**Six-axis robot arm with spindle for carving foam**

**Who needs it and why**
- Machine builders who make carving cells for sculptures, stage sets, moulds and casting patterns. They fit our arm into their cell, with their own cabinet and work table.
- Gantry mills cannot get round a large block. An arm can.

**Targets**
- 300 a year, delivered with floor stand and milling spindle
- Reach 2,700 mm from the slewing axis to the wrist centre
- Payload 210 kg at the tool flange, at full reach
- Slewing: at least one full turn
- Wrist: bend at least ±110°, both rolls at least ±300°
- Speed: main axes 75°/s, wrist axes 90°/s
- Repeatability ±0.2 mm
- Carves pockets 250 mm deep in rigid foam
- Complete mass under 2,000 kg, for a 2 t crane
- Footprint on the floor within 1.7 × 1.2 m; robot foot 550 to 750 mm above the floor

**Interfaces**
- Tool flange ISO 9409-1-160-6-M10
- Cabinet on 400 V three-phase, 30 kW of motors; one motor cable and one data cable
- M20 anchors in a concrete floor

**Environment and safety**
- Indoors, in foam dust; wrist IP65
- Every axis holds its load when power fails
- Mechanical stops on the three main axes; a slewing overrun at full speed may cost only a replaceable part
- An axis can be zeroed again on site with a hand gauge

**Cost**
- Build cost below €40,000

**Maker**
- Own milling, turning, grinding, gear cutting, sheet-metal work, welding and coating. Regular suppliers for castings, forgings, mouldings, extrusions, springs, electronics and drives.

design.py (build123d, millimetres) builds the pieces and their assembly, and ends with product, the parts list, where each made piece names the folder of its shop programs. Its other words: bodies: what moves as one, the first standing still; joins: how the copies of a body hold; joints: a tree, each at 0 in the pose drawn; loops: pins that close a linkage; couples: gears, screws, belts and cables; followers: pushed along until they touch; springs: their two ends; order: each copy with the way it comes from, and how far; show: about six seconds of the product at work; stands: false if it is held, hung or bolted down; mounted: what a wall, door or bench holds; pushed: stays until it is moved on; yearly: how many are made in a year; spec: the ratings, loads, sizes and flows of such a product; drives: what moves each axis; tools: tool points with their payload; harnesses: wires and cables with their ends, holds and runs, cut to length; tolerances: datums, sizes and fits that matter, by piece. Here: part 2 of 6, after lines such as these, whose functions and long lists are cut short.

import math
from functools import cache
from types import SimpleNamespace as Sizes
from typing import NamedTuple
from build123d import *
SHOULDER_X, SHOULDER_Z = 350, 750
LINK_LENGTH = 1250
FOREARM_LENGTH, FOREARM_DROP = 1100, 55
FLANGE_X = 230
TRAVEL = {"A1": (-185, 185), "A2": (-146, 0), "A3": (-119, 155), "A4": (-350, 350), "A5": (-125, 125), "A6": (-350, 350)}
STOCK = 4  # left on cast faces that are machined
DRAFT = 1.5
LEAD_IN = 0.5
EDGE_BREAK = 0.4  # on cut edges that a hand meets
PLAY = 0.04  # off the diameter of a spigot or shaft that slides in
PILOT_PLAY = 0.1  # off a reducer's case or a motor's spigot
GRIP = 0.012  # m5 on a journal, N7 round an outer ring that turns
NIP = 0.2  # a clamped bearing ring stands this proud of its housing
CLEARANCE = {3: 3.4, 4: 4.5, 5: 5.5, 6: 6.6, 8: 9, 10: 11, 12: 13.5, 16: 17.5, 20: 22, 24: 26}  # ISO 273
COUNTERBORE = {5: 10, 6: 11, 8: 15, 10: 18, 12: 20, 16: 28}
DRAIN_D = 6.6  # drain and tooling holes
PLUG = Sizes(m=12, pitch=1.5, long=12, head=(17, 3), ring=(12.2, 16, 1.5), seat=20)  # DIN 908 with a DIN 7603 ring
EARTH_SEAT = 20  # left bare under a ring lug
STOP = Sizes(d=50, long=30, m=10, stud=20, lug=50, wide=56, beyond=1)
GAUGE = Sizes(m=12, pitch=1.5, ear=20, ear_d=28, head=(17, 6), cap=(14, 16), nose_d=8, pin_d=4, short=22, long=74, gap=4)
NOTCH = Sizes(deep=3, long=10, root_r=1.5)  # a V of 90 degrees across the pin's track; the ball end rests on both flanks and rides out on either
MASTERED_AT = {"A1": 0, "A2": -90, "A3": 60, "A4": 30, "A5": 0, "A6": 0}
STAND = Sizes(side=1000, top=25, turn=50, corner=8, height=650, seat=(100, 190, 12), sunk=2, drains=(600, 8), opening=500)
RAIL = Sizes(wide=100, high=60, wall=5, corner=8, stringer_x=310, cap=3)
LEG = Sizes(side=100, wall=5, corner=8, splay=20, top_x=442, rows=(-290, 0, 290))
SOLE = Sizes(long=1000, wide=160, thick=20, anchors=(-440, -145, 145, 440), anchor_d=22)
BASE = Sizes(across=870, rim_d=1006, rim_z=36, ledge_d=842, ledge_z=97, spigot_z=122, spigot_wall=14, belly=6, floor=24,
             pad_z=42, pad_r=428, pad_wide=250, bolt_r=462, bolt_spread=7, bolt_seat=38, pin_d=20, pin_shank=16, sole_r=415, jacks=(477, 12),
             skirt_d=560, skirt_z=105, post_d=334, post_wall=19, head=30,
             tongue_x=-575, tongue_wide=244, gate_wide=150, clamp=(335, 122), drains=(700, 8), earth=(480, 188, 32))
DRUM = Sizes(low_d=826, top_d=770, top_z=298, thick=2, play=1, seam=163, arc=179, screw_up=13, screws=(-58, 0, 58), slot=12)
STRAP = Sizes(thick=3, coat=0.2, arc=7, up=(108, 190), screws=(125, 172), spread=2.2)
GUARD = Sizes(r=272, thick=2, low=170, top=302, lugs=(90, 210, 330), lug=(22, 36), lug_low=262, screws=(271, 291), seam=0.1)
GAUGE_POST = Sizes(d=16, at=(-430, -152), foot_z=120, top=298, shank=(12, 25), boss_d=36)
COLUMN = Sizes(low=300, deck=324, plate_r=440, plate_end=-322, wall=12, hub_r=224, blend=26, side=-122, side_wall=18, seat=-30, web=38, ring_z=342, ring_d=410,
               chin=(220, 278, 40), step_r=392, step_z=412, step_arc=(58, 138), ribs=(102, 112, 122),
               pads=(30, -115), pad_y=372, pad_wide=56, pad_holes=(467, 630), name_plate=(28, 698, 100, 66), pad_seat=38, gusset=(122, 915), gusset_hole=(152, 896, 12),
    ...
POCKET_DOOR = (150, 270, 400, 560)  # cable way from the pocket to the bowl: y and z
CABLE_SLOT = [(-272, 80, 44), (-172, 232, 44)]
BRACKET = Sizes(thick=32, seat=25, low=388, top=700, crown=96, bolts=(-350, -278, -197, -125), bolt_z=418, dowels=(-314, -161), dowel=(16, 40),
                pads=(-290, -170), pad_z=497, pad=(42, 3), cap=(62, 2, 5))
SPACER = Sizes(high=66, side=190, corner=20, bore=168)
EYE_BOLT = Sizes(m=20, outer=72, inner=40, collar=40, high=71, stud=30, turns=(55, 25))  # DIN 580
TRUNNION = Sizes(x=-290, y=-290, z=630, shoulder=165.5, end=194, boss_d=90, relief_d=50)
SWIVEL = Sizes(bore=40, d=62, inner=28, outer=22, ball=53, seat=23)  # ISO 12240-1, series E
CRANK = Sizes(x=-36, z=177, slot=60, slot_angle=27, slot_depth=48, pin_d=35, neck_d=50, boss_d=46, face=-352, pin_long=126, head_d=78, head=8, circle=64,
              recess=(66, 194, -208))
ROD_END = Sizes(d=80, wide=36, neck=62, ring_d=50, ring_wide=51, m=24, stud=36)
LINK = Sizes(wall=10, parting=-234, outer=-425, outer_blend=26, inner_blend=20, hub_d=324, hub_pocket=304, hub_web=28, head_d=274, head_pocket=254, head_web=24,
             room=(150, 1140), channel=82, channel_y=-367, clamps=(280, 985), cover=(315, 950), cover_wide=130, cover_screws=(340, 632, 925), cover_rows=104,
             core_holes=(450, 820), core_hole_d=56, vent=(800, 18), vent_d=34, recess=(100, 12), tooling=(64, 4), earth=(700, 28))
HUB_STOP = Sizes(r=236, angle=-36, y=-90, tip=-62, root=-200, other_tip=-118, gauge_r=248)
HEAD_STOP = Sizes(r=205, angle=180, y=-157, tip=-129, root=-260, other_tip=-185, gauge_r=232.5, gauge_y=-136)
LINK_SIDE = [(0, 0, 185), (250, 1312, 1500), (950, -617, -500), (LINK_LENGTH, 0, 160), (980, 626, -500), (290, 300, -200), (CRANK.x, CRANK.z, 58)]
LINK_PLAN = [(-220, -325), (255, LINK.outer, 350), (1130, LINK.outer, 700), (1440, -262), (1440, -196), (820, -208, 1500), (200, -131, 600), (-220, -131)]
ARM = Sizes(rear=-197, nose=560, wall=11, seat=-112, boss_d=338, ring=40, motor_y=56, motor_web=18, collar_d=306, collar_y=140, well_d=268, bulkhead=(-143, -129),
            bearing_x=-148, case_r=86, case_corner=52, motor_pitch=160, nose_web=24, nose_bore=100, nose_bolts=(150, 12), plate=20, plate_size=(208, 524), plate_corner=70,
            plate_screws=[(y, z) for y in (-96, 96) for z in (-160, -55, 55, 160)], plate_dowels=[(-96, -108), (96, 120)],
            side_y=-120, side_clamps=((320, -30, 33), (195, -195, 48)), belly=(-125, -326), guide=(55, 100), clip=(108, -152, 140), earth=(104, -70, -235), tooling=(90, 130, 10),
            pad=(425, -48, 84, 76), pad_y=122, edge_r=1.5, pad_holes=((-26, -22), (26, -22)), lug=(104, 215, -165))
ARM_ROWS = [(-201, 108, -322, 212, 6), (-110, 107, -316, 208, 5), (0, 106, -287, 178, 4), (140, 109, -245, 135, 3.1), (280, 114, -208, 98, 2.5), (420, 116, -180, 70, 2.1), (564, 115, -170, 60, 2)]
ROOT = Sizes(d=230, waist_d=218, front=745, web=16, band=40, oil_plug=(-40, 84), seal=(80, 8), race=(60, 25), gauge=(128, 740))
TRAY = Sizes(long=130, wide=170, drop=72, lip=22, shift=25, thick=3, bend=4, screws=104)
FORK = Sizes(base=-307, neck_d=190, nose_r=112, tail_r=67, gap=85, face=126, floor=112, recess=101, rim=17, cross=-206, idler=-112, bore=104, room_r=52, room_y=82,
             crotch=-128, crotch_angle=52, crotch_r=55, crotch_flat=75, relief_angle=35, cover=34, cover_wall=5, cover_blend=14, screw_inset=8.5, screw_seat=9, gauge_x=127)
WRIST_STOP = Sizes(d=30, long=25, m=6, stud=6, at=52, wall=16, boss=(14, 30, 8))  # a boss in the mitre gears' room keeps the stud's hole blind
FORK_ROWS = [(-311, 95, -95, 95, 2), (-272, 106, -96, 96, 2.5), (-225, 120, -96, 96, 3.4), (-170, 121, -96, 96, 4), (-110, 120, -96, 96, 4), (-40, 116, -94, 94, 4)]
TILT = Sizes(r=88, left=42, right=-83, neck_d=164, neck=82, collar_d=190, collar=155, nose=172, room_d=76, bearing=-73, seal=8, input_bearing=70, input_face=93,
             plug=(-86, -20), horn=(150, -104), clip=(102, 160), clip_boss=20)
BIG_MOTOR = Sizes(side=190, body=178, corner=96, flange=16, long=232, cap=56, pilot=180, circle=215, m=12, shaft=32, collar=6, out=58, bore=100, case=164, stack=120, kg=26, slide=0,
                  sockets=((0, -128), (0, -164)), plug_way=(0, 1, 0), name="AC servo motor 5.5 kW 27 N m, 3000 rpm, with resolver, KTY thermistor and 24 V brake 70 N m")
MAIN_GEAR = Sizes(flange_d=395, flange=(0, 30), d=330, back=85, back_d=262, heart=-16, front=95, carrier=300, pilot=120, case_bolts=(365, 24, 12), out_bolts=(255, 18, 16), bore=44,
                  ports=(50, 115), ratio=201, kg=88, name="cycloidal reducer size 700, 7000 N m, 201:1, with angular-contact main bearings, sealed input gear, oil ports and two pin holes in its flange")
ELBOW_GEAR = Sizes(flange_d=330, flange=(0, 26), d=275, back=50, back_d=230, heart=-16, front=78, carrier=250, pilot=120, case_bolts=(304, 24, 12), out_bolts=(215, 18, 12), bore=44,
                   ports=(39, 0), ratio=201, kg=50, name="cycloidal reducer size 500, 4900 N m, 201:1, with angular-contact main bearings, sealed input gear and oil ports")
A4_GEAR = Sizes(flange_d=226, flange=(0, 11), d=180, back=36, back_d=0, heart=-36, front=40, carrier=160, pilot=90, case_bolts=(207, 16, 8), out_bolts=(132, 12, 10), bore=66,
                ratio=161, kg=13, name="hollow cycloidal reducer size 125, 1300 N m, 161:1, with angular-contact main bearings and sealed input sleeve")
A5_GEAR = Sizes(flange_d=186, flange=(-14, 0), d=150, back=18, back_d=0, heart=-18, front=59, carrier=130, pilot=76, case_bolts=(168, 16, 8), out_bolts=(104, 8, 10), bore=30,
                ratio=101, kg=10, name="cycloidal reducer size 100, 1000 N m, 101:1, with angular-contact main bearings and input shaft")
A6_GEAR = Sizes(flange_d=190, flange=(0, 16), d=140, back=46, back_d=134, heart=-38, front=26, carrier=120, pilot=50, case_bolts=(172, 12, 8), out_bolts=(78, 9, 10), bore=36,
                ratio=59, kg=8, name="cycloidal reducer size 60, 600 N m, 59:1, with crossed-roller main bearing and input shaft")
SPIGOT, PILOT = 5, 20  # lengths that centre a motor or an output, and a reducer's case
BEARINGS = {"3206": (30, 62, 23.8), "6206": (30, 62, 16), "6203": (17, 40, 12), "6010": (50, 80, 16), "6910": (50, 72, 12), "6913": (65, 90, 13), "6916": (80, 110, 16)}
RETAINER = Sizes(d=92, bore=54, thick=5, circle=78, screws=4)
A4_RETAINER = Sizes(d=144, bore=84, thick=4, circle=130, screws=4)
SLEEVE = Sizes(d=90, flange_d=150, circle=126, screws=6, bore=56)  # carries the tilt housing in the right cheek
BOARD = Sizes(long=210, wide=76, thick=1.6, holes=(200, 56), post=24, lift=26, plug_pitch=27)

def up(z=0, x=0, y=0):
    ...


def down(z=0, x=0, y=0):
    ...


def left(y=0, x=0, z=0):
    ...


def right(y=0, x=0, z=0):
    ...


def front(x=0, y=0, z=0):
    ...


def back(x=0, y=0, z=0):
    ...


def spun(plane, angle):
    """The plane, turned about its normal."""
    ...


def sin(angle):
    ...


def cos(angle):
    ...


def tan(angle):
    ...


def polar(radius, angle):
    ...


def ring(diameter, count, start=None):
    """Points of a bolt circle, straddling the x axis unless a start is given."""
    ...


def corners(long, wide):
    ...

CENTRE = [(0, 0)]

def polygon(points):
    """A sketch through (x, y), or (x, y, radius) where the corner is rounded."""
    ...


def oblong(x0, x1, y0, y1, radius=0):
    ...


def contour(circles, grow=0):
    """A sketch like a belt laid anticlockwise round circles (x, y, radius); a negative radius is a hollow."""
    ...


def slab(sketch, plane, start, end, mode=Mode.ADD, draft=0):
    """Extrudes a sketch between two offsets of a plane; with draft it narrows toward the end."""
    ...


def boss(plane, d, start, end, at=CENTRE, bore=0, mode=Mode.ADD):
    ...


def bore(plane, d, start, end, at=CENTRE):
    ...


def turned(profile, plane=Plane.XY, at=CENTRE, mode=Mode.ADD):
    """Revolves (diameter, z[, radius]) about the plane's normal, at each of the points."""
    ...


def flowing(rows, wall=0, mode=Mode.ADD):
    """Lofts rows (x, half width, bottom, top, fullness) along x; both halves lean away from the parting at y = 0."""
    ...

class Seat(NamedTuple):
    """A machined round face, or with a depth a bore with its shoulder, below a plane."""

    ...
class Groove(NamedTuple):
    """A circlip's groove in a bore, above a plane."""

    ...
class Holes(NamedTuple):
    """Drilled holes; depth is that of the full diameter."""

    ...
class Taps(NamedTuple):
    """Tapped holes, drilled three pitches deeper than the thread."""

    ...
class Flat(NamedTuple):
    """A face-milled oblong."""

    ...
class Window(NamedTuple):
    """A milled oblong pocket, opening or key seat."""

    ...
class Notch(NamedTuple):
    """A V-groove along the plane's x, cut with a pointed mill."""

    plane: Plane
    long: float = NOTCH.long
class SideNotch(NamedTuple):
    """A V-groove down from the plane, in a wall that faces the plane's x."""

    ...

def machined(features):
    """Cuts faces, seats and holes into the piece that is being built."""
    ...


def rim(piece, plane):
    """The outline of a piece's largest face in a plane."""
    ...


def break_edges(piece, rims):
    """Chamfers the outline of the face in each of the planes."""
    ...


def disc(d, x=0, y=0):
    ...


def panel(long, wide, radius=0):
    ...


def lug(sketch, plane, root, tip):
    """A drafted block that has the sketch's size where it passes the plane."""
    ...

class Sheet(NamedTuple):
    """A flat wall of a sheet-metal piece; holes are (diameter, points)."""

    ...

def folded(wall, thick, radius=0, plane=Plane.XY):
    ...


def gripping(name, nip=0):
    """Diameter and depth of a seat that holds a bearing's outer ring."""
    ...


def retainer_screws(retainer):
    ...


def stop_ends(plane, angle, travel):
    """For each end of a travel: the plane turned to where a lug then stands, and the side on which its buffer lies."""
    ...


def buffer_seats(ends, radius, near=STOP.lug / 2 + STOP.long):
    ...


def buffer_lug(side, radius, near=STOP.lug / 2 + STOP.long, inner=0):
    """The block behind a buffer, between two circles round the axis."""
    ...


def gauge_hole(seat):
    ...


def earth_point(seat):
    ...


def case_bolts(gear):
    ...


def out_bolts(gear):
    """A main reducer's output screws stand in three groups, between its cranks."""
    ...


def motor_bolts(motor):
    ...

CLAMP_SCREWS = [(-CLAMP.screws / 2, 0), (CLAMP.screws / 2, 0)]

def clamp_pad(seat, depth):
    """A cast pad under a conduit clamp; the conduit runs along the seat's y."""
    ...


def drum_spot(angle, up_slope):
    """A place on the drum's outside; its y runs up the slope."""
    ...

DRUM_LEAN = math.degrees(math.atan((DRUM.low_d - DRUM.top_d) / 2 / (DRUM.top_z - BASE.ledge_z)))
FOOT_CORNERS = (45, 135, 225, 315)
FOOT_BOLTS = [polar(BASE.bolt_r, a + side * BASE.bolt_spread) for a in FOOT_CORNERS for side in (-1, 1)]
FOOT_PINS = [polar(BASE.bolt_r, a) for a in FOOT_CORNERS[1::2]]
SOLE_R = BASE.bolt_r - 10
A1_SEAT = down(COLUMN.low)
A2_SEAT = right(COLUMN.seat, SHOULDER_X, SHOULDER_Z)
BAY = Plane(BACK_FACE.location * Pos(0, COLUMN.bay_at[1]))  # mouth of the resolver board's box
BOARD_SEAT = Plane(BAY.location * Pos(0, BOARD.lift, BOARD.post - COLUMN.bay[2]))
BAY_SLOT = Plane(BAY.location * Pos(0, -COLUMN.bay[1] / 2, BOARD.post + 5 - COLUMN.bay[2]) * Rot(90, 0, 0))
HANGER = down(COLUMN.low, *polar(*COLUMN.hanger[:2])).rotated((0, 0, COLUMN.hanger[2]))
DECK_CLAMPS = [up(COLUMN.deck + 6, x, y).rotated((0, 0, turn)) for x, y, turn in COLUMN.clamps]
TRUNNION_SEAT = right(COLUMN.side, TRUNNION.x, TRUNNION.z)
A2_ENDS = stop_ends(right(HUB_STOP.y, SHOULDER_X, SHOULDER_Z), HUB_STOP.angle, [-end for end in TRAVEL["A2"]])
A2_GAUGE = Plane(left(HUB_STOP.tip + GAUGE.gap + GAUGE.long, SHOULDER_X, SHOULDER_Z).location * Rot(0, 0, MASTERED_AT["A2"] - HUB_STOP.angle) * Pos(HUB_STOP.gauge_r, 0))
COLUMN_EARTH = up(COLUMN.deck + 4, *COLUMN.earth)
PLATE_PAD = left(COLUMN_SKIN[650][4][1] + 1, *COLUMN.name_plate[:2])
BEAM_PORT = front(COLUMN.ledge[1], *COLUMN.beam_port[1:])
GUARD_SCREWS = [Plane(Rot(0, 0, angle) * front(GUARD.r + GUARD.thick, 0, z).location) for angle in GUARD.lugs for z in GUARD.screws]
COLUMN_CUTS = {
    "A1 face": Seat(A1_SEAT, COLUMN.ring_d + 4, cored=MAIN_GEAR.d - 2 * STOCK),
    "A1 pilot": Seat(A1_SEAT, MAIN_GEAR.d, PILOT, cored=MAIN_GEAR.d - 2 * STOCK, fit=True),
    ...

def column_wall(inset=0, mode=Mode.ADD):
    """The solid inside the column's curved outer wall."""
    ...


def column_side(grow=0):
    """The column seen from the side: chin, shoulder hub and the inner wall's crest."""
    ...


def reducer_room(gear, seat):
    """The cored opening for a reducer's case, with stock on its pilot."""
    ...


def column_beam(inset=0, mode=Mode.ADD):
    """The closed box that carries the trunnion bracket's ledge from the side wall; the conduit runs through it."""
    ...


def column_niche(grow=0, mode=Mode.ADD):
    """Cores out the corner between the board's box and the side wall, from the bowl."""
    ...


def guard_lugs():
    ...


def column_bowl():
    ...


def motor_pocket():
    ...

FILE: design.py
def column_casting():
    c, far = COLUMN, COLUMN.plate_r
    inner, under = c.side + c.side_wall, c.low + STOCK
    bowl, pocket = column_bowl(), motor_pocket()
    with BuildPart() as rear_block:
        slab(polygon([(*c.back, 14), c.knee, (c.knee[0] + 150, c.knee[1]), (c.back[0] + 110, c.back[1])]), right(), -c.back_y, -c.side)
        # an arched haunch ties the block to the outer wall
        turned([(0, c.knee[1]), *c.haunch_rings, (0, c.haunch_rings[-1][1])], spun(up(0, *c.haunch), -90))
        column_wall(c.wall / 2, Mode.SUBTRACT)
        slab(panel(c.bay[0] + 20, c.bay[1] + 20, 18), BAY, -c.bay[2] - 10, -5)
    with BuildPart() as trim:
        # step, ribs and the pads for fork-lift pockets on the left side
        wedge = [(0, 0), *(polar(2 * far, a) for a in c.step_arc)]
        turned([(0, under + 1), (2 * c.step_r + 8, under + 1), (2 * c.step_r, c.step_z, 8), (0, c.step_z + 60)])
        slab(polygon(wedge), up(), c.low, SHOULDER_Z, Mode.INTERSECT)
        for angle in c.ribs:
            slab(polygon([(0, under + 1), (far - 14, under + 1), (c.step_r + 8, c.step_z - 22, 8), (0, c.step_z)]), right().rotated((0, 0, angle)), -9, 9)
        for x in c.pads:
            slab(oblong(x - c.pad_wide / 2, x + c.pad_wide / 2, c.step_z - 60, c.pad_holes[1] + 28, 26), right(), -c.pad_y, -c.back_y)
        slab(panel(*c.name_plate[2:], 4), PLATE_PAD, -40, 0)
        column_wall(c.wall / 2, Mode.SUBTRACT)
        boss(right(), c.pad_wide - 12, -c.pad_y + 8, -c.pad_y + 42, [(c.pads[0], c.pad_holes[0])])
    with BuildPart() as column:
        column_wall()
        slab(column_side(), right(), -far, -c.side, Mode.INTERSECT)
        skin = column.faces().filter_by(GeomType.BSPLINE).sort_by(SortBy.AREA)[-1]
        fillet([e for e in skin.edges() if e.center().Z > c.low and e.center().Y > c.side + 1], c.blend)
        split(bisect_by=up(under + 2))
        add(bowl, mode=Mode.SUBTRACT)
        add(pocket, mode=Mode.SUBTRACT)
        slab(oblong(*POCKET_DOOR, 40), front(), SHOULDER_X - c.hub_r, SHOULDER_X - c.hub_r + 50, Mode.SUBTRACT)
        # the right side steps in to the shoulder reducer's seat
        slab(polygon([(-180, -SHOULDER_Z), (far, -SHOULDER_Z), (far, far), (-152, far), (-152, 0), (-180, 0)]), A2_SEAT, STOCK, far, Mode.SUBTRACT)
        bore(A2_SEAT, MAIN_GEAR.flange_d + 19, STOCK, far)
        boss(A2_SEAT, 2 * c.hub_r - 20, -c.web, STOCK)
        # lugs of the A2 stops, the gusset behind the upper one, and the gauge's ear
        for end, side in A2_ENDS:
            lug(buffer_lug(side, HUB_STOP.r), end, HUB_STOP.y - c.seat, HUB_STOP.y - HUB_STOP.other_tip)
            lug(buffer_lug(side, HUB_STOP.r, inner=c.hub_r - c.wall), end, HUB_STOP.y - c.seat - c.web, HUB_STOP.y - c.seat)
        slab(oblong(c.gusset[0] - SHOULDER_X, -c.hub_r / 2, -c.hub_r / 4, c.gusset[1] - SHOULDER_Z, 10) - disc(2 * c.hub_r - 16), A2_SEAT, -c.web, -STOCK)
        slab(contour([(0, 0, GAUGE.ear_d / 2), (c.hub_r + 8 - HUB_STOP.gauge_r, 0, GAUGE.ear_d / 2 + 4)]), A2_GAUGE, -GAUGE.ear, 0)
        # turntable, with the ledge and saddle under the counterbalance
        with BuildSketch(up(under)):
            Circle(far)
            add(oblong(-far - 1, c.plate_end, c.back_y, far), mode=Mode.SUBTRACT)
            add(oblong(-far - 1, c.knee[0] + 2, -far, far), mode=Mode.SUBTRACT)
            add(oblong(*c.ledge, c.ledge_y - STOCK, 0))
            add(contour([(*GAUGE_POST.at, GAUGE.ear_d / 2), (c.knee[0] + 20, GAUGE_POST.at[1], GAUGE.ear_d)]))
        extrude(amount=c.deck - under)
        boss(up(), c.ring_d, c.low - STOCK, c.ring_z)
        slab(polygon([(c.ledge[0], c.deck), (c.ledge[0], c.ledge_z, 24), (c.ledge[1], c.ledge_z, 12), (c.ledge[1], c.deck)]), right(c.ledge_y), -c.ledge_thick, STOCK)
        saddle = [(c.side, c.deck), (c.side, c.saddle_z + 50), (c.side - 80, c.saddle_z, 90), (c.ledge_y + 90, c.saddle_z, 90), (c.ledge_y + 10, c.saddle_z + 50), (c.ledge_y + 10, c.deck)]
        slab(polygon(saddle), front(c.ledge[0]), 0, c.side_wall)
        column_beam()
        column_beam(c.beam_wall, Mode.SUBTRACT)
        bore(BEAM_PORT, c.beam_port[0], -c.beam_wall - 1, 1)
        slab(disc(EARTH_SEAT + 2), COLUMN_EARTH, -6, 0, draft=2 * DRAFT)
        add(rear_block.part)
        column_niche(mode=Mode.SUBTRACT)
        add(trim.part)
        boss(TRUNNION_SEAT, TRUNNION.boss_d, -c.web, STOCK)
        for x, y, z in c.eyes:
            boss(up(z, x, y), EYE_BOLT.collar + 7, -c.eye_boss, 0)
        for seat in (A1_SEAT, A2_SEAT):
            reducer_room(MAIN_GEAR, seat)
        # cable ways, and the box for the resolver board
        slab(oblong(inner, c.door_y, c.deck, c.knee[1]), front(), -far, -c.ring_d / 2 - 20, Mode.SUBTRACT)
        slab(contour(CABLE_SLOT), up(), c.low, c.deck + 1, Mode.SUBTRACT)
        bore(right(c.side, *c.port_at), c.port_d, -c.side_wall - 1, 1)
        slab(panel(*c.bay[:2], 10), BAY, -c.bay[2], 1, Mode.SUBTRACT)
        slab(panel(*c.bay_slot, 5), BAY_SLOT, -1, 45, Mode.SUBTRACT)
        turned([(0, -BOARD.post), (14, -BOARD.post), (7.5, 0), (0, 0)], BOARD_SEAT, corners(*BOARD.holes))
        for seat in (HANGER, *DECK_CLAMPS):
            clamp_pad(seat, 8)
        guard_lugs()
    return column.part


def make_rotating_column():
    with BuildPart() as column:
        add(column_casting())
        machined(COLUMN_CUTS)
    return column.part


BRACKET_BORE = [(TRUNNION.x, TRUNNION.z - BRACKET.bolt_z)]
BRACKET_PADS = [(x, BRACKET.pad_z - BRACKET.bolt_z) for x in BRACKET.pads]
BRACKET_CUTS = {
    "joint face": Flat(down(0, sum(COLUMN.ledge) / 2, (BRACKET.low + BRACKET.top) / 2 - BRACKET.bolt_z), 320, 320),
    "trunnion relief": Seat(down(0, *BRACKET_BORE[0]), TRUNNION.relief_d, BRACKET.thick + 1),
    "trunnion bore": Seat(down(0, *BRACKET_BORE[0]), SWIVEL.d - GRIP, SWIVEL.seat, fit=True),
    "screw holes": Holes(down(), CLEARANCE[16], BRACKET.thick + 1, [(x, 0) for x in BRACKET.bolts]),
    "dowel holes": Holes(down(), BRACKET.dowel[0] + 0.02, BRACKET.dowel[1] / 2 + 1, [(x, 0) for x in BRACKET.dowels], reamed=True),
    "screw seats": Seat(up(BRACKET.seat), COUNTERBORE[16], at=[(x, 0) for x in BRACKET.bolts], over=BRACKET.thick - BRACKET.seat + 1),
    "fork pocket screws": Taps(up(BRACKET.thick + BRACKET.pad[1]), EYE_BOLT.m, BRACKET.thick + BRACKET.pad[1] + 5, BRACKET_PADS),
}


def bracket_casting():
    b, (rear, fore) = BRACKET, COLUMN.ledge
    low, knee, top = b.low - b.bolt_z, COLUMN.ledge_z - b.bolt_z, b.top - b.bolt_z
    with BuildPart() as bracket:
        slab(polygon([(rear, low, 12), (fore, low, 12), (fore, knee, 20), (TRUNNION.x + b.crown / 2, top, 20), (TRUNNION.x - b.crown / 2, top, 20)]), up(), -STOCK, b.thick, draft=DRAFT)
        fillet(bracket.edges().group_by(Axis.Z)[-1], 6)
        for spot in BRACKET_PADS:
            slab(panel(b.pad[0], b.pad[0], 6), up(b.thick, *spot), 0, b.pad[1], draft=20)
    return bracket.part


def make_trunnion_bracket():
    with BuildPart() as bracket:
        add(bracket_casting())
        machined(BRACKET_CUTS)
    return bracket.part


SPACER_CUTS = {
    "spigot end": Seat(down(-SPIGOT), BIG_MOTOR.pilot + 16, cored=SPACER.bore - 10),
    "reducer face": Seat(down(), 1.4 * SPACER.side, over=SPIGOT + STOCK, keep=BIG_MOTOR.pilot - PILOT_PLAY),
    "motor face": Seat(up(SPACER.high), 1.4 * SPACER.side, cored=SPACER.bore - 10),
    "motor pilot": Seat(up(SPACER.high), BIG_MOTOR.pilot, SPIGOT + 1, cored=SPACER.bore - 10, fit=True),
    "screw holes": Holes(up(SPACER.high), CLEARANCE[12], SPACER.high + 1, motor_bolts(BIG_MOTOR)),
}


def spacer_casting():
    with BuildPart() as spacer:
        slab(panel(SPACER.side + 6, SPACER.side + 6, SPACER.corner), up(), -STOCK, SPACER.high + STOCK, draft=DRAFT)
        slab(disc(BIG_MOTOR.pilot + 2 * STOCK), up(), -STOCK, -SPIGOT - STOCK, draft=2 * DRAFT)
        slab(disc(SPACER.bore), up(), SPACER.high + STOCK, -SPIGOT - STOCK, Mode.SUBTRACT, DRAFT)
    return spacer.part


def make_motor_spacer():
    """Lifts the A1 motor above the column's ring."""
    with BuildPart() as spacer:
        add(spacer_casting())
        machined(SPACER_CUTS)
    return spacer.part


# ================================================================ link arm
HUB_Y, HEAD_Y = COLUMN.seat - MAIN_GEAR.front, ARM.seat - ELBOW_GEAR.front
HUB_FACE, HEAD_FACE = left(HUB_Y), left(HEAD_Y, LINK_LENGTH)
CRANK_FACE = right(CRANK.face, CRANK.x, CRANK.z)
ROD_SLOT = Plane(right(TRUNNION.y, CRANK.x, CRANK.z).location * Rot(0, 0, CRANK.slot_angle))
LINK_ENDS = ((0, HUB_Y, LINK.hub_d, LINK.hub_pocket, LINK.hub_web, HUB_STOP), (LINK_LENGTH, HEAD_Y, LINK.head_d, LINK.head_pocket, LINK.head_web, HEAD_STOP))
LINK_CLAMPS = [Plane(right(LINK.channel_y, x).location * Rot(0, 0, 90)) for x in LINK.clamps]
LINK_COVER_SCREWS = [(x, side * LINK.cover_rows / 2) for x in LINK.cover_screws for side in (-1, 1)]
LINK_EARTH = right(LINK.channel_y - 3, *LINK.earth)
RING_SEAT = TRUNNION.y + ROD_END.ring_wide / 2 - CRANK.face  # under the crank pin's face
LINK_CUTS = {
    "hub face": Seat(HUB_FACE, LINK.hub_d + 6, cored=LINK.recess[0] - 4),
    "hub pilot": Seat(HUB_FACE, MAIN_GEAR.pilot, SPIGOT + 1, cored=LINK.recess[0] - 4, fit=True),
    "hub screw holes": Holes(HUB_FACE, CLEARANCE[16], LINK.hub_web + 3, out_bolts(MAIN_GEAR)),
    "head face": Seat(HEAD_FACE, LINK.head_d + 6, cored=LINK.recess[0] - 4),
    "head pilot": Seat(HEAD_FACE, ELBOW_GEAR.pilot, SPIGOT + 1, cored=LINK.recess[0] - 4, fit=True),
    "head screw holes": Holes(HEAD_FACE, CLEARANCE[12], LINK.head_web + 3, out_bolts(ELBOW_GEAR)),
    "hub tooling holes": Holes(HUB_FACE.offset(-LINK.recess[1]), DRAIN_D, LINK.hub_web, ring(*LINK.tooling)),
    "head tooling holes": Holes(HEAD_FACE.offset(-LINK.recess[1]), DRAIN_D, LINK.head_web, ring(*LINK.tooling)),
    "hub screw seats": Seat(right(HUB_Y - LINK.hub_web), COUNTERBORE[16], at=out_bolts(MAIN_GEAR)),
    "head screw seats": Seat(right(HEAD_Y - LINK.head_web, LINK_LENGTH), 22, at=out_bolts(ELBOW_GEAR)),
    "crank pin face": Seat(CRANK_FACE, CRANK.head_d + 4, over=24),
    "rod end seat": Seat(CRANK_FACE, CRANK.neck_d, RING_SEAT, fit=True),
    "crank pin bore": Seat(CRANK_FACE.offset(-RING_SEAT), CRANK.pin_d, CRANK.pin_long + 2 - RING_SEAT, fit=True, lead_in=False),
    "crank pin screws": Taps(CRANK_FACE, 6, 14, ring(CRANK.circle, 3, 105)),
    "cover screws": Taps(right(LINK.outer), 6, 12, LINK_COVER_SCREWS),
    "hub notch": Notch(spun(left(HUB_STOP.tip, *polar(HUB_STOP.gauge_r, HUB_STOP.angle)), -HUB_STOP.angle)),
    "head notch": SideNotch(spun(left(HEAD_STOP.tip, LINK_LENGTH - HEAD_STOP.gauge_r), 180), HEAD_STOP.tip - HEAD_STOP.gauge_y + NOTCH.long / 2),
    **earth_point(LINK_EARTH),
    **{f"clamp {k + 1}": Taps(seat, 6, 16, CLAMP_SCREWS) for k, seat in enumerate(LINK_CLAMPS)},
}


def link_shape(inset=0):
    """The link's outside, or with an inset the room in it."""
    k = LINK
    plan = [(x, y + (inset if y < k.parting else -inset), *radius) for x, y, *radius in LINK_PLAN]
    with BuildPart() as shape:
        extrude(right(k.parting) * contour(LINK_SIDE, -inset), 200, both=True, taper=DRAFT)
        slab(polygon(plan), up(), -300, 300, Mode.INTERSECT)
        for side, radius in ((-1, k.outer_blend), (1, k.inner_blend)):
            fillet([e for e in shape.edges() if all(side * (v.Y - k.parting) > 1 for v in e.vertices())], radius - inset)
    return shape.part


def stop_plane(x, stop):
    return Plane(right(stop.y, x).location * Rot(0, 0, stop.angle))


def link_outside():
    with BuildPart() as link:
        add(link_shape())
        for x, face, d, _, _, stop in LINK_ENDS:
            slab(disc(d), left(face, x), -22, STOCK, draft=2 * DRAFT)
            slab(disc(LINK.recess[0]), left(face, x), STOCK, -LINK.recess[1], Mode.SUBTRACT, 4 * DRAFT)
            lug(Pos(stop.r, 0) * panel(STOP.wide, STOP.lug, 4), stop_plane(x, stop), stop.y - LINK.parting, stop.y - stop.tip)
        d, radius, floor = CRANK.recess
        slab(disc(d, *tuple(Vector(CRANK.x, CRANK.z).normalized() * radius)[:2]), right(), -HUB_Y, -floor, Mode.SUBTRACT, 2 * DRAFT)
    return link.part


def link_casting():
    k = LINK
    with BuildPart() as room:
        add(link_shape(k.wall))
        slab(oblong(*k.room, -300, 300), right(), 0, -k.outer, Mode.INTERSECT)
        for x, _, _, pocket, _, stop in LINK_ENDS:
            bore(right(0, x), pocket + 2 * k.wall, 0, -k.outer)
            slab(oblong(0, stop.r + STOP.wide / 2 + 4, -STOP.lug / 2 - 4, STOP.lug / 2 + 4, 8), stop_plane(x, stop), stop.y - stop.root, stop.y - stop.tip, Mode.SUBTRACT)
        slab(panel(3 * LINK_LENGTH, k.cover_rows + 16), right(), -k.channel_y - 12, -k.outer, Mode.SUBTRACT)
    with BuildPart() as link:
        add(link_outside())
        for x, face, _, pocket, web, _ in LINK_ENDS:
            slab(disc(pocket), right(0, x), 1 - k.outer, web + STOCK / 2 - face, Mode.SUBTRACT, DRAFT)
        add(room.part, mode=Mode.SUBTRACT)
        # cable channel, core holes and the slot for the counterbalance's rod
        slab(oblong(0, LINK_LENGTH, -k.channel / 2, k.channel / 2), right(), 1 - k.outer, -k.channel_y, Mode.SUBTRACT, DRAFT)
        bore(right(k.channel_y), k.core_hole_d, -20, 1, [(x, 0) for x in k.core_holes])
        bore(right(k.parting, *k.vent), k.vent_d, -60, 0)
        slab(oblong(-250, 200, -CRANK.slot_depth, 100), ROD_SLOT, -CRANK.slot / 2, CRANK.slot / 2, Mode.SUBTRACT)
        slab(disc(CRANK.boss_d), ROD_SLOT, -CRANK.slot / 2, STOCK - ROD_END.ring_wide / 2, draft=2 * DRAFT)
        slab(disc(EARTH_SEAT - 2), LINK_EARTH, -4, STOCK / 2, draft=2 * DRAFT)
    return link.part


def make_link_arm():
    with BuildPart() as link:
        add(link_casting())
        machined(LINK_CUTS)
    return link.part


# ================================================================ forearm
A3_SEAT, A3_MOTOR_SEAT = right(ARM.seat), left(ARM.motor_y)
ARM_REAR, ARM_NOSE = back(ARM.rear, 0, -FOREARM_DROP), front(ARM.nose, 0, -FOREARM_DROP)
ARM_BEARING = back(ARM.bearing_x + NIP, 0, -FOREARM_DROP)
A3_ENDS = stop_ends(right(HEAD_STOP.y), HEAD_STOP.angle, TRAVEL["A3"])
A3_BUFFERS = buffer_seats(A3_ENDS, HEAD_STOP.r)
A3_GAUGE_POST = Plane(right(HEAD_STOP.gauge_y).location * Rot(0, 0, HEAD_STOP.angle + MASTERED_AT["A3"]) * Pos(HEAD_STOP.gauge_r + GAUGE.gap + GAUGE.short, 0))
A3_GAUGE = Plane(A3_GAUGE_POST.location * front().location)
ARM_EARTH = left(*ARM.earth)
ARM_CLAMPS = [Plane(right(ARM.side_y, x, z).location * Rot(0, 0, -lean)) for x, z, lean in ARM.side_clamps]
BELLY = down(ARM.belly[1], ARM.belly[0])
TRAY_SCREWS = [(-TRAY.screws / 2, 0)]
GUIDE_SEAT = Plane(Pos(0, ARM.guide[1]) * Rot(0, 90 - ARM.guide[0], 0) * Pos(0, 0, ARM.collar_d / 2 + 3))
ARM_PAD = left(ARM.pad_y, *ARM.pad[:2])  # takes a user's cable holder
CLIP_SEAT = Plane(left(*ARM.clip).location * Rot(0, 0, 90))
FOREARM_CUTS = {
    "A3 face": Seat(A3_SEAT, ARM.boss_d + 6, cored=ELBOW_GEAR.d - 2 * STOCK),
    "A3 pilot": Seat(A3_SEAT, ELBOW_GEAR.d, PILOT, cored=ELBOW_GEAR.d - 2 * STOCK, fit=True),
    "A3 screws": Taps(A3_SEAT, 12, 31, case_bolts(ELBOW_GEAR)),
    **{f"buffer {k + 1}": Taps(seat, STOP.m, STOP.stud + 3) for k, seat in enumerate(A3_BUFFERS)},
    "gauge": gauge_hole(A3_GAUGE),
    **earth_point(ARM_EARTH),
    "motor face": Seat(A3_MOTOR_SEAT, ARM.well_d - 10, cored=BIG_MOTOR.pilot - 2 * STOCK),
    "motor lead-in": Seat(A3_MOTOR_SEAT, BIG_MOTOR.pilot, 2 * LEAD_IN, cored=BIG_MOTOR.pilot - 2 * STOCK, fit=True),
    "motor pilot": Seat(right(ARM.motor_y - ARM.motor_web), BIG_MOTOR.pilot, ARM.motor_web, cored=ARM.tooling[0], fit=True, over=1),
    "motor screws": Taps(A3_MOTOR_SEAT, 12, ARM.motor_web + 5, motor_bolts(BIG_MOTOR)),
    "rear face": Flat(ARM_REAR, 224, 544),
    "plate screws": Taps(ARM_REAR, 8, 20, ARM.plate_screws),
    "plate dowels": Holes(ARM_REAR, 8, 16, ARM.plate_dowels, reamed=True),
    "bearing face": Seat(ARM_BEARING, A4_RETAINER.d + 6, cored=80),
    "bearing seat": Seat(ARM_BEARING, *gripping("6913", NIP), cored=80, fit=True),
    "retainer screws": Taps(ARM_BEARING, 5, 12, retainer_screws(A4_RETAINER)),
    "nose face": Seat(ARM_NOSE, ROOT.d + 8, cored=ARM.nose_bore - 2 * STOCK),
    "nose pilot": Seat(ARM_NOSE, ARM.nose_bore, SPIGOT + 1, cored=ARM.nose_bore - 2 * STOCK, fit=True),
    "nose screws": Taps(ARM_NOSE, 10, ARM.nose_web + 3, ring(*ARM.nose_bolts)),
    **{f"side clamp {k + 1}": Taps(seat, 6, 14, CLAMP_SCREWS) for k, seat in enumerate(ARM_CLAMPS)},
    "tray screws": Taps(BELLY, 6, 12, TRAY_SCREWS + CLAMP_SCREWS),
    "guide screw": Taps(GUIDE_SEAT, 6, 12),
    "clip screw": Taps(CLIP_SEAT, 6, 12),
    "pad holes": Taps(ARM_PAD, 8, 9, ARM.pad_holes),
    "lug hole": Taps(left(*ARM.lug), 8, 9),
}
FOREARM_RIMS = {"A3 rim": A3_SEAT, "nose rim": ARM_NOSE, "rear rim": ARM_REAR}  # their broken edges follow the cast skin and are not drawn


def elbow_lug(inner=HEAD_STOP.r - STOP.wide / 2):
    """One block between the two buffers of A3."""
    aside = STOP.lug / 2 + STOP.long
    low, high = ([end.from_local_coords((r, side * aside)) for r in (HEAD_STOP.r / 2, 2 * HEAD_STOP.r)] for end, side in A3_ENDS)
    with BuildSketch() as sketch:
        Circle(math.hypot(HEAD_STOP.r + STOP.wide / 2, aside))
        Circle(math.hypot(inner, aside), mode=Mode.SUBTRACT)
        add(polygon([(p.X, p.Z) for p in low + high[::-1]]), mode=Mode.INTERSECT)
        fillet(sketch.vertices(), 3)
    return sketch.sketch


def forearm_outside():
    a = ARM
    with BuildPart() as arm:
        flowing(ARM_ROWS)
        slab(disc(a.boss_d + 6), right(), 0, STOCK - a.seat, draft=DRAFT)
        turned([(0, 0), (a.collar_d + 8, 0), (a.collar_d, a.collar_y, 10), (0, a.collar_y)], left())
        lug(elbow_lug(), right(HEAD_STOP.y), HEAD_STOP.y, HEAD_STOP.y - HEAD_STOP.other_tip)
        lug(elbow_lug(a.boss_d / 2 - 20), right(HEAD_STOP.y), HEAD_STOP.y, HEAD_STOP.y - a.seat - 2)
        lug(oblong(-GAUGE.ear, 0, -GAUGE.ear_d / 2 - 4, GAUGE.ear_d / 2 + 4, 4), A3_GAUGE_POST, HEAD_STOP.gauge_y + 40, GAUGE.ear)
        slab(disc(EARTH_SEAT + 2), ARM_EARTH, -40, STOCK / 2, draft=2 * DRAFT)
        for seat, depth in zip(ARM_CLAMPS, (30, -a.side_y)):
            clamp_pad(seat, depth)
        slab(panel(*a.pad[2:], 10), ARM_PAD, -30, 0, draft=2 * DRAFT)
        for spot in (a.lug, a.clip):
            slab(disc(28), left(*spot), -30, 0, draft=2 * DRAFT)
        slab(panel(TRAY.screws + 24, 50, 8), BELLY, -24, 0, draft=2 * DRAFT)
        slab(contour([(0, 0, 13), (0, -a.guide[1], 16)]), GUIDE_SEAT, -10, 0, draft=10)
        for top in (right(HEAD_STOP.other_tip), ARM_CLAMPS[0], ARM_PAD, left(*a.lug), CLIP_SEAT, BELLY):
            fillet(rim(arm, top).edges(), a.edge_r)
    return arm.part


def forearm_casting():
    a = ARM
    with BuildPart() as room:
        flowing(ARM_ROWS, a.wall)
        slab(panel(600, 900), front(), a.bulkhead[1], a.nose - a.nose_web, Mode.INTERSECT)
        bore(A3_SEAT, a.boss_d - 4, -a.ring, 10)
        bore(A3_MOTOR_SEAT, a.well_d + 2 * a.wall, -a.motor_web, 100)
        slab(elbow_lug(a.boss_d / 2 - 20), A3_SEAT, 10 - a.ring, 10, Mode.SUBTRACT)
        slab(panel(TRAY.screws + 40, 40), BELLY, -32, 0, Mode.SUBTRACT)
    with BuildPart() as arm:
        add(forearm_outside())
        add(room.part, mode=Mode.SUBTRACT)
        # case of the belts, cored to an even wall, with the bearing boss on its bulkhead
        slab(panel(2 * a.case_r, 2 * (a.motor_pitch + a.case_r), a.case_corner), ARM_REAR, a.rear - a.bulkhead[0], STOCK + 1, Mode.SUBTRACT)
        boss(ARM_BEARING, A4_RETAINER.d, a.bearing_x - a.bulkhead[0], STOCK)
        bore(ARM_BEARING, 82, -30, STOCK + 1)
        reducer_room(ELBOW_GEAR, A3_SEAT)
        slab(disc(a.well_d), left(), a.collar_y + 1, a.motor_y + STOCK, Mode.SUBTRACT, DRAFT)
        fillet(arm.edges(Select.LAST).filter_by(GeomType.CIRCLE).group_by(Axis.Y)[-1].sort_by(SortBy.RADIUS)[0], a.edge_r)
        # a web in the motor's pilot holds the casting on the mill, and is bored out
        bore(A3_MOTOR_SEAT, BIG_MOTOR.pilot - 2 * STOCK, a.tooling[2] - a.motor_web, STOCK + 1)
        bore(A3_MOTOR_SEAT, a.tooling[0], -a.motor_web - 1, 0)
        bore(ARM_NOSE, a.nose_bore - 2 * STOCK, -a.nose_web - 1, STOCK + 1)
    return arm.part


def make_forearm():
    with BuildPart() as arm:
        add(forearm_casting())
        machined(FOREARM_CUTS)
    return arm.part


ROOT_LONG = ROOT.front - ARM.nose
ROOT_PLUG = Plane(Rot(0, 0, ROOT.oil_plug[0]) * front(ROOT.waist_d / 2 - 1.5, 0, ROOT.oil_plug[1]).location)
ROOT_NOTCH = up(ROOT.gauge[1] - ARM.nose, 0, -ROOT.gauge[0])  # underneath, where no cable comes to lie

ROOT_CUTS = {
    "spigot end": Seat(down(-SPIGOT), ARM.nose_bore + 16, cored=70),
    "forearm face": Seat(down(), ROOT.d + 8, over=SPIGOT + STOCK, keep=ARM.nose_bore - PLAY),
    "seal seat": Seat(down(-SPIGOT), *ROOT.seal, cored=ROOT.seal[0] - 2 * STOCK, fit=True),
    "screw holes": Holes(down(), CLEARANCE[10], ROOT.web + 3, ring(*ARM.nose_bolts)),
    "A4 face": Seat(up(ROOT_LONG), ROOT.d + 8, cored=A4_GEAR.d - 2 * STOCK),
    "A4 pilot": Seat(up(ROOT_LONG), A4_GEAR.d, A4_GEAR.back + 4, cored=A4_GEAR.d - 2 * STOCK, fit=True),
    "A4 screws": Taps(up(ROOT_LONG), 8, 20, case_bolts(A4_GEAR)),
    "screw seats": Seat(up(ROOT.web), 20, at=ring(*ARM.nose_bolts)),
    "oil plug seat": Seat(ROOT_PLUG, PLUG.seat),
    "oil plug": Taps(ROOT_PLUG, PLUG.m, 15, fine=PLUG.pitch),
    "notch": Notch(spun(ROOT_NOTCH, 90)),
}
ROOT_RIMS = {"A4 rim": up(ROOT_LONG), "forearm rim": down()}


def root_outside():
    r, top = ROOT, ROOT_LONG + STOCK
    with BuildPart() as root:
        turned([(0, -SPIGOT - STOCK), (ARM.nose_bore + 2 * STOCK, -SPIGOT - STOCK), (ARM.nose_bore + 2 * STOCK, -STOCK), (r.d, 2 - STOCK), (r.d, r.band, 10), (r.waist_d, r.band + 12, 10),
                (r.waist_d, top - r.band - 12, 10), (r.d, top - r.band, 10), (r.d, top - 2), (A4_GEAR.d - 20, top), (0, top)])
        foot, tip, face = 6 - r.waist_d / 2, -r.gauge[0] - NOTCH.long, ROOT_NOTCH.origin.Z
        ear = polygon([(foot, face - 3 * GAUGE.ear), (tip, face - GAUGE.ear / 2, 6), (tip, face, 2), (foot, face)])
        extrude(front() * ear, GAUGE.ear_d / 2, both=True, taper=DRAFT)
    return root.part


def root_casting():
    r, top, rough, throat = ROOT, ROOT_LONG + STOCK + 1, A4_GEAR.d - 2 * STOCK, ROOT.seal[0] - 2 * STOCK
    with BuildPart() as root:
        add(root_outside())
        turned([(0, -20), (throat, -20), (throat, r.web + 2), (r.waist_d - 24, r.web + 2, 8), (r.waist_d - 24, top - r.band - 14, 8), (rough, top - r.band + 4), (rough, top), (0, top)], mode=Mode.SUBTRACT)
    return root.part


def make_wrist_root():
    with BuildPart() as root:
        add(root_casting())
        machined(ROOT_CUTS)
        break_edges(root, ROOT_RIMS)
    return root.part


# ================================================================ wrist housings
def cheek(grow=0):
    return contour([(0, 0, FORK.nose_r), (FORK.cross, 0, FORK.tail_r)], grow)


def cover_screws():
    f = FORK
    edge = 90 + math.degrees(math.asin((f.nose_r - f.tail_r) / -f.cross))
    nose = [Vector(polar(f.nose_r - f.screw_inset, edge * k / 3)) for k in range(-3, 4)]
    tail = [Vector(f.cross, 0) + Vector(polar(f.tail_r - f.screw_inset, a)) for a in (edge, 180, -edge)]
    between = [a + (b - a) * k / 3 for a, b in ((nose[-1], tail[0]), (nose[0], tail[-1])) for k in (1, 2)]
    return [(p.X, p.Y) for p in nose + tail + between]


def cheek_cuts(name, side, sign):
    """What both cheeks of the fork have."""
    f = FORK
    cross, idler = side(sign * (f.floor - NIP), f.cross), side(sign * f.floor, f.idler)
    return {
        f"{name} cover face": Flat(side(sign * f.face, (f.cross - f.tail_r + f.nose_r) / 2), 400, 240),
        f"{name} cover screws": Taps(side(sign * f.face), 5, 12, cover_screws()),
        f"{name} retainer face": Seat(cross, RETAINER.d + 3, cored=48),
        f"{name} bearing seat": Seat(cross, BEARINGS["3206"][1], BEARINGS["3206"][2] - NIP, cored=48, fit=True),
        f"{name} shaft way": Seat(cross, SLEEVE.bore, f.floor - f.room_y + 1, cored=48),
        f"{name} retainer screws": Taps(cross, 5, 12, ring(RETAINER.circle, RETAINER.screws)),
        f"{name} idler face": Seat(idler, 28),
        f"{name} idler seat": Seat(idler, 16, 8, fit=True),
        f"{name} idler screw": Taps(idler.offset(-8), 8, f.floor - f.gap - 5),
    }


FORK_BASE = back(FORK.base)
CROTCH_PADS = [Plane(Pos(FORK.crotch, 0, 0) * Rot(roll, 0, 0) * Rot(0, FORK.crotch_angle, 0) * Pos(-WRIST_STOP.at, 0, 0)) for roll in (0, 180)]
A4_NOTCH = front(ROOT.gauge[1] - FOREARM_LENGTH, *polar(ROOT.gauge[0], -90 - MASTERED_AT["A4"]))
A4_GAUGE = Plane(A4_NOTCH.location * Rot(0, -DRAFT, 0) * Pos(0, 0, GAUGE.gap + GAUGE.long))  # square to its ear's drafted face
A5_GAUGE = right(-TILT.neck_d / 2 - GAUGE.gap - GAUGE.short, FORK.gauge_x)
FORK_CUTS = {
    **cheek_cuts("left", left, 1),
    "A5 face": Seat(left(FORK.recess), A5_GEAR.flange_d + 2, cored=A5_GEAR.d - 2 * STOCK, over=16),
    "A5 pilot": Seat(left(FORK.recess), A5_GEAR.d, FORK.recess - FORK.gap + 1, cored=A5_GEAR.d - 2 * STOCK, fit=True),
    "A5 screws": Taps(left(FORK.recess), 8, FORK.recess - FORK.gap + 3, case_bolts(A5_GEAR)),
    **cheek_cuts("right", right, -1),
    "sleeve face": Seat(right(-FORK.recess), SLEEVE.flange_d + 2, cored=SLEEVE.d - 2 * STOCK, over=16),
    "sleeve pilot": Seat(right(-FORK.recess), SLEEVE.d, FORK.recess - FORK.gap + 1, cored=SLEEVE.d - 2 * STOCK, fit=True),
    "sleeve screws": Taps(right(-FORK.recess), 8, FORK.recess - FORK.gap + 3, ring(SLEEVE.circle, SLEEVE.screws)),
    "base face": Seat(FORK_BASE, FORK.neck_d + 12, cored=FORK.bore - 2 * STOCK),
    "base pilot": Seat(FORK_BASE, FORK.bore, 50, cored=FORK.bore - 2 * STOCK, fit=True),
    "base screws": Taps(FORK_BASE, 10, 20, out_bolts(A4_GEAR)),
    **{f"buffer {k + 1}": Taps(seat, WRIST_STOP.m, WRIST_STOP.stud + 2) for k, seat in enumerate(CROTCH_PADS)},
    "gauge of A4": gauge_hole(A4_GAUGE),
    "gauge of A5": gauge_hole(A5_GAUGE),
}


def fork_outside():
    with BuildPart() as fork:
        flowing(FORK_ROWS)
        extrude(right() * cheek(FORK.face * tan(DRAFT)), FORK.face + STOCK, both=True, taper=DRAFT)
        # ears for the gauges of A4 and A5
        (x, y, z), half = A4_GAUGE.origin, GAUGE.ear_d / 2
        lug(oblong(x - GAUGE.ear, x, z - half, z + 2 * half, 3), right(y), y, half)
        lug(oblong(-2 * half, half, -half, half, 8), A5_GAUGE, A5_GAUGE.origin.Y, 0)
        for side in (left(), right()):
            slab(cheek(-FORK.rim), side, FORK.face + STOCK, FORK.floor + 2, Mode.SUBTRACT, DRAFT)
    return fork.part


def fork_casting():
    f, far = FORK, 2 * FORK.nose_r
    with BuildPart() as fork:
        add(fork_outside())
        # past the buffers the crotch falls away, to clear the tool flange
        knee_x, knee_z = f.crotch - f.crotch_flat * cos(f.crotch_angle), f.crotch_flat * sin(f.crotch_angle)
        reach = knee_x - (f.nose_r - knee_z) / tan(f.relief_angle)
        half = [(knee_x, knee_z, 20), (reach, f.nose_r), (reach, far), (far, far)]
        slab(polygon([(f.crotch, 0, f.crotch_r), *((x, -z, *r) for x, z, *r in half), *half[::-1]]), right(), -f.gap, f.gap, Mode.SUBTRACT)
        for side, opening in ((left(), A5_GEAR.d), (right(), SLEEVE.d)):
            bore(side, opening - 2 * STOCK, 0, f.face)
        # room of the mitre gears
        bore(left(0, f.cross), 2 * f.room_r, -f.room_y, f.room_y)
        bore(left(0, f.cross), 48, -f.face, f.face)
        rough = f.bore - 2 * STOCK
        turned([(0, STOCK + 1), (rough, STOCK + 1), (rough, -42), (f.bore + 4, -49), (f.bore + 4, f.base - f.cross - 6), (0, f.base - f.cross - 6)], FORK_BASE, mode=Mode.SUBTRACT)
        top_d, foot_d, high = WRIST_STOP.boss
        for pad in CROTCH_PADS:
            turned([(0, 0), (top_d, 0, 3), (foot_d, high), (0, high)], pad.offset(-WRIST_STOP.wall))
    return fork.part


def make_wrist_fork():
    with BuildPart() as fork:
        add(fork_casting())
        machined(FORK_CUTS)
    return fork.part


OIL_PLUG_SEAT = up(FORK.cover + 3, FORK.cross)
COVER_CUTS = {
    "joint face": Flat(down(0, (FORK.cross - FORK.tail_r + FORK.nose_r) / 2), 400, 240),
    "screw seats": Seat(up(FORK.screw_seat), COUNTERBORE[5], at=cover_screws(), over=FORK.cover - FORK.screw_seat + 1),
    "screw holes": Holes(up(FORK.screw_seat), CLEARANCE[5], FORK.screw_seat + 1, cover_screws()),
    "oil plug seat": Seat(OIL_PLUG_SEAT, PLUG.seat),
    "oil plug": Taps(OIL_PLUG_SEAT, PLUG.m, FORK.cover_wall + 7, fine=PLUG.pitch),
}
COVER_RIMS = {"joint rim": down()}


def cover_casting():
    f = FORK
    with BuildPart() as cover:
        slab(cheek(), up(), 1 - STOCK, f.cover, draft=2 * DRAFT)
        fillet(cover.edges().group_by(Axis.Z)[-1], f.cover_blend)
        slab(cheek(-f.rim), up(), 1 - STOCK, f.cover - f.cover_wall, Mode.SUBTRACT, 2 * DRAFT)
        fillet(cover.edges(Select.LAST).group_by(Axis.Z)[-1], 3)
        slab(disc(32), OIL_PLUG_SEAT, -5, 2, draft=20)
    return cover.part


def make_wrist_cover():
    with BuildPart() as cover:
        add(cover_casting())
        machined(COVER_CUTS)
        break_edges(cover, COVER_RIMS)
    return cover.part


TILT_LEFT, TILT_RIGHT, TILT_NOSE = left(TILT.left), right(TILT.right), front(TILT.nose)
TILT_INPUT, INPUT_BEARING_END = front(TILT.input_face), TILT.input_bearing + BEARINGS["6206"][2]
TILT_PLUG, TILT_CLIP = back(*TILT.plug), left(*TILT.clip)
A6_GAUGE = right(TILT.horn[1] - GAUGE.ear, (FLANGE_X + TILT.nose + A6_GEAR.front) / 2)
TILT_CUTS = {
    "output face": Seat(TILT_LEFT, A5_GEAR.d + 4, cored=TILT.room_d - 2 * STOCK),
    "output pilot": Seat(TILT_LEFT, A5_GEAR.pilot, SPIGOT + 1, cored=TILT.room_d - 2 * STOCK, fit=True),
    "output screws": Taps(TILT_LEFT, 10, 18, out_bolts(A5_GEAR)),
    "bearing face": Seat(TILT_RIGHT, 140, cored=100),
    "bearing seat": Seat(TILT_RIGHT, BEARINGS["6916"][1] - GRIP, TILT.bearing - TILT.right + BEARINGS["6916"][2], cored=100, fit=True),
    "A6 face": Seat(TILT_NOSE, TILT.collar_d + 8, cored=A6_GEAR.d - 2 * STOCK),
    "A6 pilot": Seat(TILT_NOSE, A6_GEAR.d, A6_GEAR.back + 2, cored=A6_GEAR.d - 2 * STOCK, fit=True),
    "A6 screws": Taps(TILT_NOSE, 8, 16, case_bolts(A6_GEAR)),
    "input face": Seat(TILT_INPUT, 72, cored=56),
    "input bearing seat": Seat(TILT_INPUT, gripping("6206")[0], TILT.input_face - TILT.input_bearing, cored=56, fit=True),
    "circlip groove": Groove(front(INPUT_BEARING_END), BEARINGS["6206"][1]),
    "oil plug seat": Seat(TILT_PLUG, PLUG.seat),
    "oil plug": Taps(TILT_PLUG, PLUG.m, 24, fine=PLUG.pitch),
    "gauge": gauge_hole(A6_GAUGE),
    "clip screw": Taps(TILT_CLIP, 6, 12),
    "notch": Notch(right(-TILT.neck_d / 2, FORK.gauge_x)),
}


def tilt_outside():
    t = TILT
    with BuildPart() as tilt:
        turned([(0, 0), (t.neck_d - 30, 0), (t.neck_d, t.neck, 60), (t.neck_d, t.collar - 8, 6), (t.collar_d, t.collar, 3), (t.collar_d, t.nose + STOCK - 2), (A6_GEAR.d - 10, t.nose + STOCK), (0, t.nose + STOCK)], front())
        slab(disc(2 * t.neck + 4), left(), t.neck + 20, t.left + STOCK, Mode.SUBTRACT, 2 * DRAFT)
        turned([(0, t.right - STOCK), (128, t.right - STOCK), (134, t.right + 3), (2 * t.r - 5, t.right + 3, 12), (2 * t.r, 0), (2 * t.r - 3, t.left + STOCK, 6), (0, t.left + STOCK)], left())
        # the horn holds the gauge of A6 over the tool flange's rim
        (foot, inner), outer, tip = t.horn, A6_GAUGE.origin.Y, A6_GAUGE.origin.X + GAUGE.ear_d / 2
        horn = [(foot, 4 - t.neck_d / 2), (foot, outer, 16), (tip, outer, 3), (tip, inner, 3), (t.nose - 2, inner, 3), (t.nose - 2, 4 - t.neck_d / 2)]
        extrude(polygon(horn), GAUGE.ear_d / 2, both=True, taper=DRAFT)
        boss(TILT_CLIP, t.clip_boss, t.neck_d / 2 - 4 - t.clip[0], 0)
    return tilt.part


def tilt_casting():
    t, rough = TILT, TILT.room_d - 2 * STOCK
    with BuildPart() as tilt:
        add(tilt_outside())
        turned([(0, t.right - 10), (102, t.right - 10), (102, -48), (132, -44, 8), (132, 4, 8), (rough, 10), (rough, t.left + 10), (0, t.left + 10)], left(), mode=Mode.SUBTRACT)
        mouth, floor = A6_GEAR.d - 2 * STOCK, TILT_INPUT.origin.X + STOCK
        turned([(0, 0), (56, 0), (56, floor), (78, floor), (mouth, t.nose - A6_GEAR.back - 6), (mouth, t.nose + 10), (0, t.nose + 10)], front(), mode=Mode.SUBTRACT)
    return tilt.part


def make_tilt_housing():
    with BuildPart() as tilt:
        add(tilt_casting())
        machined(TILT_CUTS)
    return tilt.part


# ================================================================ stand
STAND_UNDER = STAND.height + STAND.sunk - STAND.top
LEG_RISE = STAND_UNDER - SOLE.thick
SOLE_X = LEG.top_x + LEG_RISE * tan(LEG.splay)
RAIL_LONG, STRINGER_LONG = STAND.side - 2 * RAIL.cap, STAND.side - 2 * RAIL.wide
STAND_TOP = Sheet([(*p, STAND.corner) for p in corners(STAND.side, STAND.side)], [(STAND.opening, CENTRE)])
FOOTPRINT = spun(up(STAND.top - STAND.sunk), -STAND.turn)
STAND_TOP_CUTS = {
    "drain holes": Holes(FOOTPRINT.offset(STAND.sunk), DRAIN_D, STAND.top + 1, ring(*STAND.drains, 0)),
    **{f"seat {k}": Window(Plane(spun(FOOTPRINT, a).location * Pos(SOLE_R, 0, STAND.sunk)), *STAND.seat, STAND.sunk) for k, a in enumerate(FOOT_CORNERS, 1)},
    "locating pins": Seat(FOOTPRINT, BASE.pin_shank, STAND.top - STAND.sunk + 0.5, FOOT_PINS, fit=True, over=STAND.sunk),
    "foot bolts": Taps(FOOTPRINT, 24, STAND.top + 6, FOOT_BOLTS),
}
# the tools that cut the welded stand's holes, and the bolts' tips, run out into the rails
RAIL_CUTS = {"run-outs": Holes(left(RAIL.high / 2, (RAIL.wide - STAND.side) / 2), CLEARANCE[24], RAIL.wall + 1, [(p.Y, -p.X) for p in map(FOOTPRINT.from_local_coords, [*FOOT_BOLTS[2:4], FOOT_PINS[0]])])}
STAND_SOLE = Sheet([(*p, STAND.corner) for p in corners(SOLE.wide, SOLE.long)], [(SOLE.anchor_d, [(0, y) for y in SOLE.anchors])])
STAND_BEVEL = STAND.sunk + EDGE_BREAK  # the edge stays broken where the seats run out
RAIL_CAP = Sheet([(*p, RAIL.corner) for p in corners(RAIL.wide - 2, RAIL.high - 2)])


def sheet_piece(wall, thick, radius=0, cuts={}, rims={}):
    with BuildPart() as piece:
        folded(wall, thick, radius)
        if rims:
            break_edges(piece, rims)
        machined(cuts)
    return piece.part


def box_tube(wide, high, tube, long):
    """A hollow section along z, about its middle."""
    slab(panel(wide, high, tube.corner), up(), -long / 2, long / 2)
    slab(panel(wide - 2 * tube.wall, high - 2 * tube.wall, tube.corner - tube.wall), up(), -long / 2, long / 2, Mode.SUBTRACT)


def dressed_plate(wall, thick, bevel):
    with BuildPart() as plate:
        folded(wall, thick)
        chamfer(plate.faces().filter_by(Plane.XY).edges(), bevel)
    return plate.part


def make_stand_top():
    with BuildPart() as plate:
        add(dressed_plate(STAND_TOP, STAND.top, STAND_BEVEL))
        machined(STAND_TOP_CUTS)
    return plate.part


def make_stand_sole():
    return dressed_plate(STAND_SOLE, SOLE.thick, EDGE_BREAK)


def make_rail_cap():
    return sheet_piece(RAIL_CAP, RAIL.cap)


def make_stand_rail():
    with BuildPart() as rail:
        box_tube(RAIL.wide, RAIL.high, RAIL, RAIL_LONG)
        machined(RAIL_CUTS)
    return rail.part


def make_stand_stringer():
    with BuildPart() as stringer:
        box_tube(RAIL.wide, RAIL.high, RAIL, STRINGER_LONG)
    return stringer.part


def make_stand_leg():
    long = LEG_RISE / cos(LEG.splay)
    with BuildPart() as leg:
        box_tube(LEG.side, LEG.side, LEG, long + LEG.side)
        slab(panel(STAND.side, STAND.side), up().rotated((0, LEG.splay, 0)), -LEG_RISE / 2, LEG_RISE / 2, Mode.INTERSECT)
    return leg.part


# ================================================================ drum, boxes and sheet covers
class Rolled(NamedTuple):
    """A part of the drum's cone about +x: how far it lies under the outside, and its ends up the slope; slots are (angle, up the slope, width)."""

    under: float
    thick: float
    ends: tuple
    arc: float
    slots: list = []


DRUM_HALF = Rolled(0, DRUM.thick, (0, (DRUM.top_z - BASE.ledge_z) / cos(DRUM_LEAN)), DRUM.arc,
                   [*((a, DRUM.screw_up, CLEARANCE[6]) for a in DRUM.screws), *((side * (90 - STRAP.spread), s, CLEARANCE[5]) for side in (-1, 1) for s in STRAP.screws)])
DRUM_STRAP = Rolled(DRUM.thick + STRAP.coat, STRAP.thick, STRAP.up, STRAP.arc)
STRAP_CUTS = {f"screw {side} {s}": Taps(drum_spot(side * STRAP.spread, s).offset(-DRUM_STRAP.under), 5, STRAP.thick + 2) for side in (-1, 1) for s in STRAP.screws}


def rolled_piece(shell, cuts={}):
    foot = drum_spot(-shell.arc / 2, 0)
    section = Plane(foot.origin, foot.y_dir, foot.x_dir) * oblong(*shell.ends, -shell.under - shell.thick, -shell.under)
    with BuildPart() as piece:
        revolve(section, Axis.Z, shell.arc)
        machined({(a, s): Window(drum_spot(a, s), DRUM.slot, wide, wide / 2, shell.thick + 1) for a, s, wide in shell.slots} | cuts)
    return piece.part


def make_drum_half():
    """The slots and the gaps at the seams take up the cast spigot's scatter."""
    return rolled_piece(DRUM_HALF)


def make_drum_strap():
    return rolled_piece(DRUM_STRAP, STRAP_CUTS)


def make_loop_guard():
    with BuildPart() as guard:
        revolve(right() * oblong(GUARD.r, GUARD.r + GUARD.thick, GUARD.low, GUARD.top), Axis.Z, 360 - GUARD.seam)
        machined({k: Holes(seat, CLEARANCE[6], GUARD.thick + 1) for k, seat in enumerate(GUARD_SCREWS)})
    return guard.part


DOG_SCREWS = [polar(MAIN_GEAR.case_bolts[0] / 2, k * 360 / MAIN_GEAR.case_bolts[1]) for k in (-1, 0, 1)]
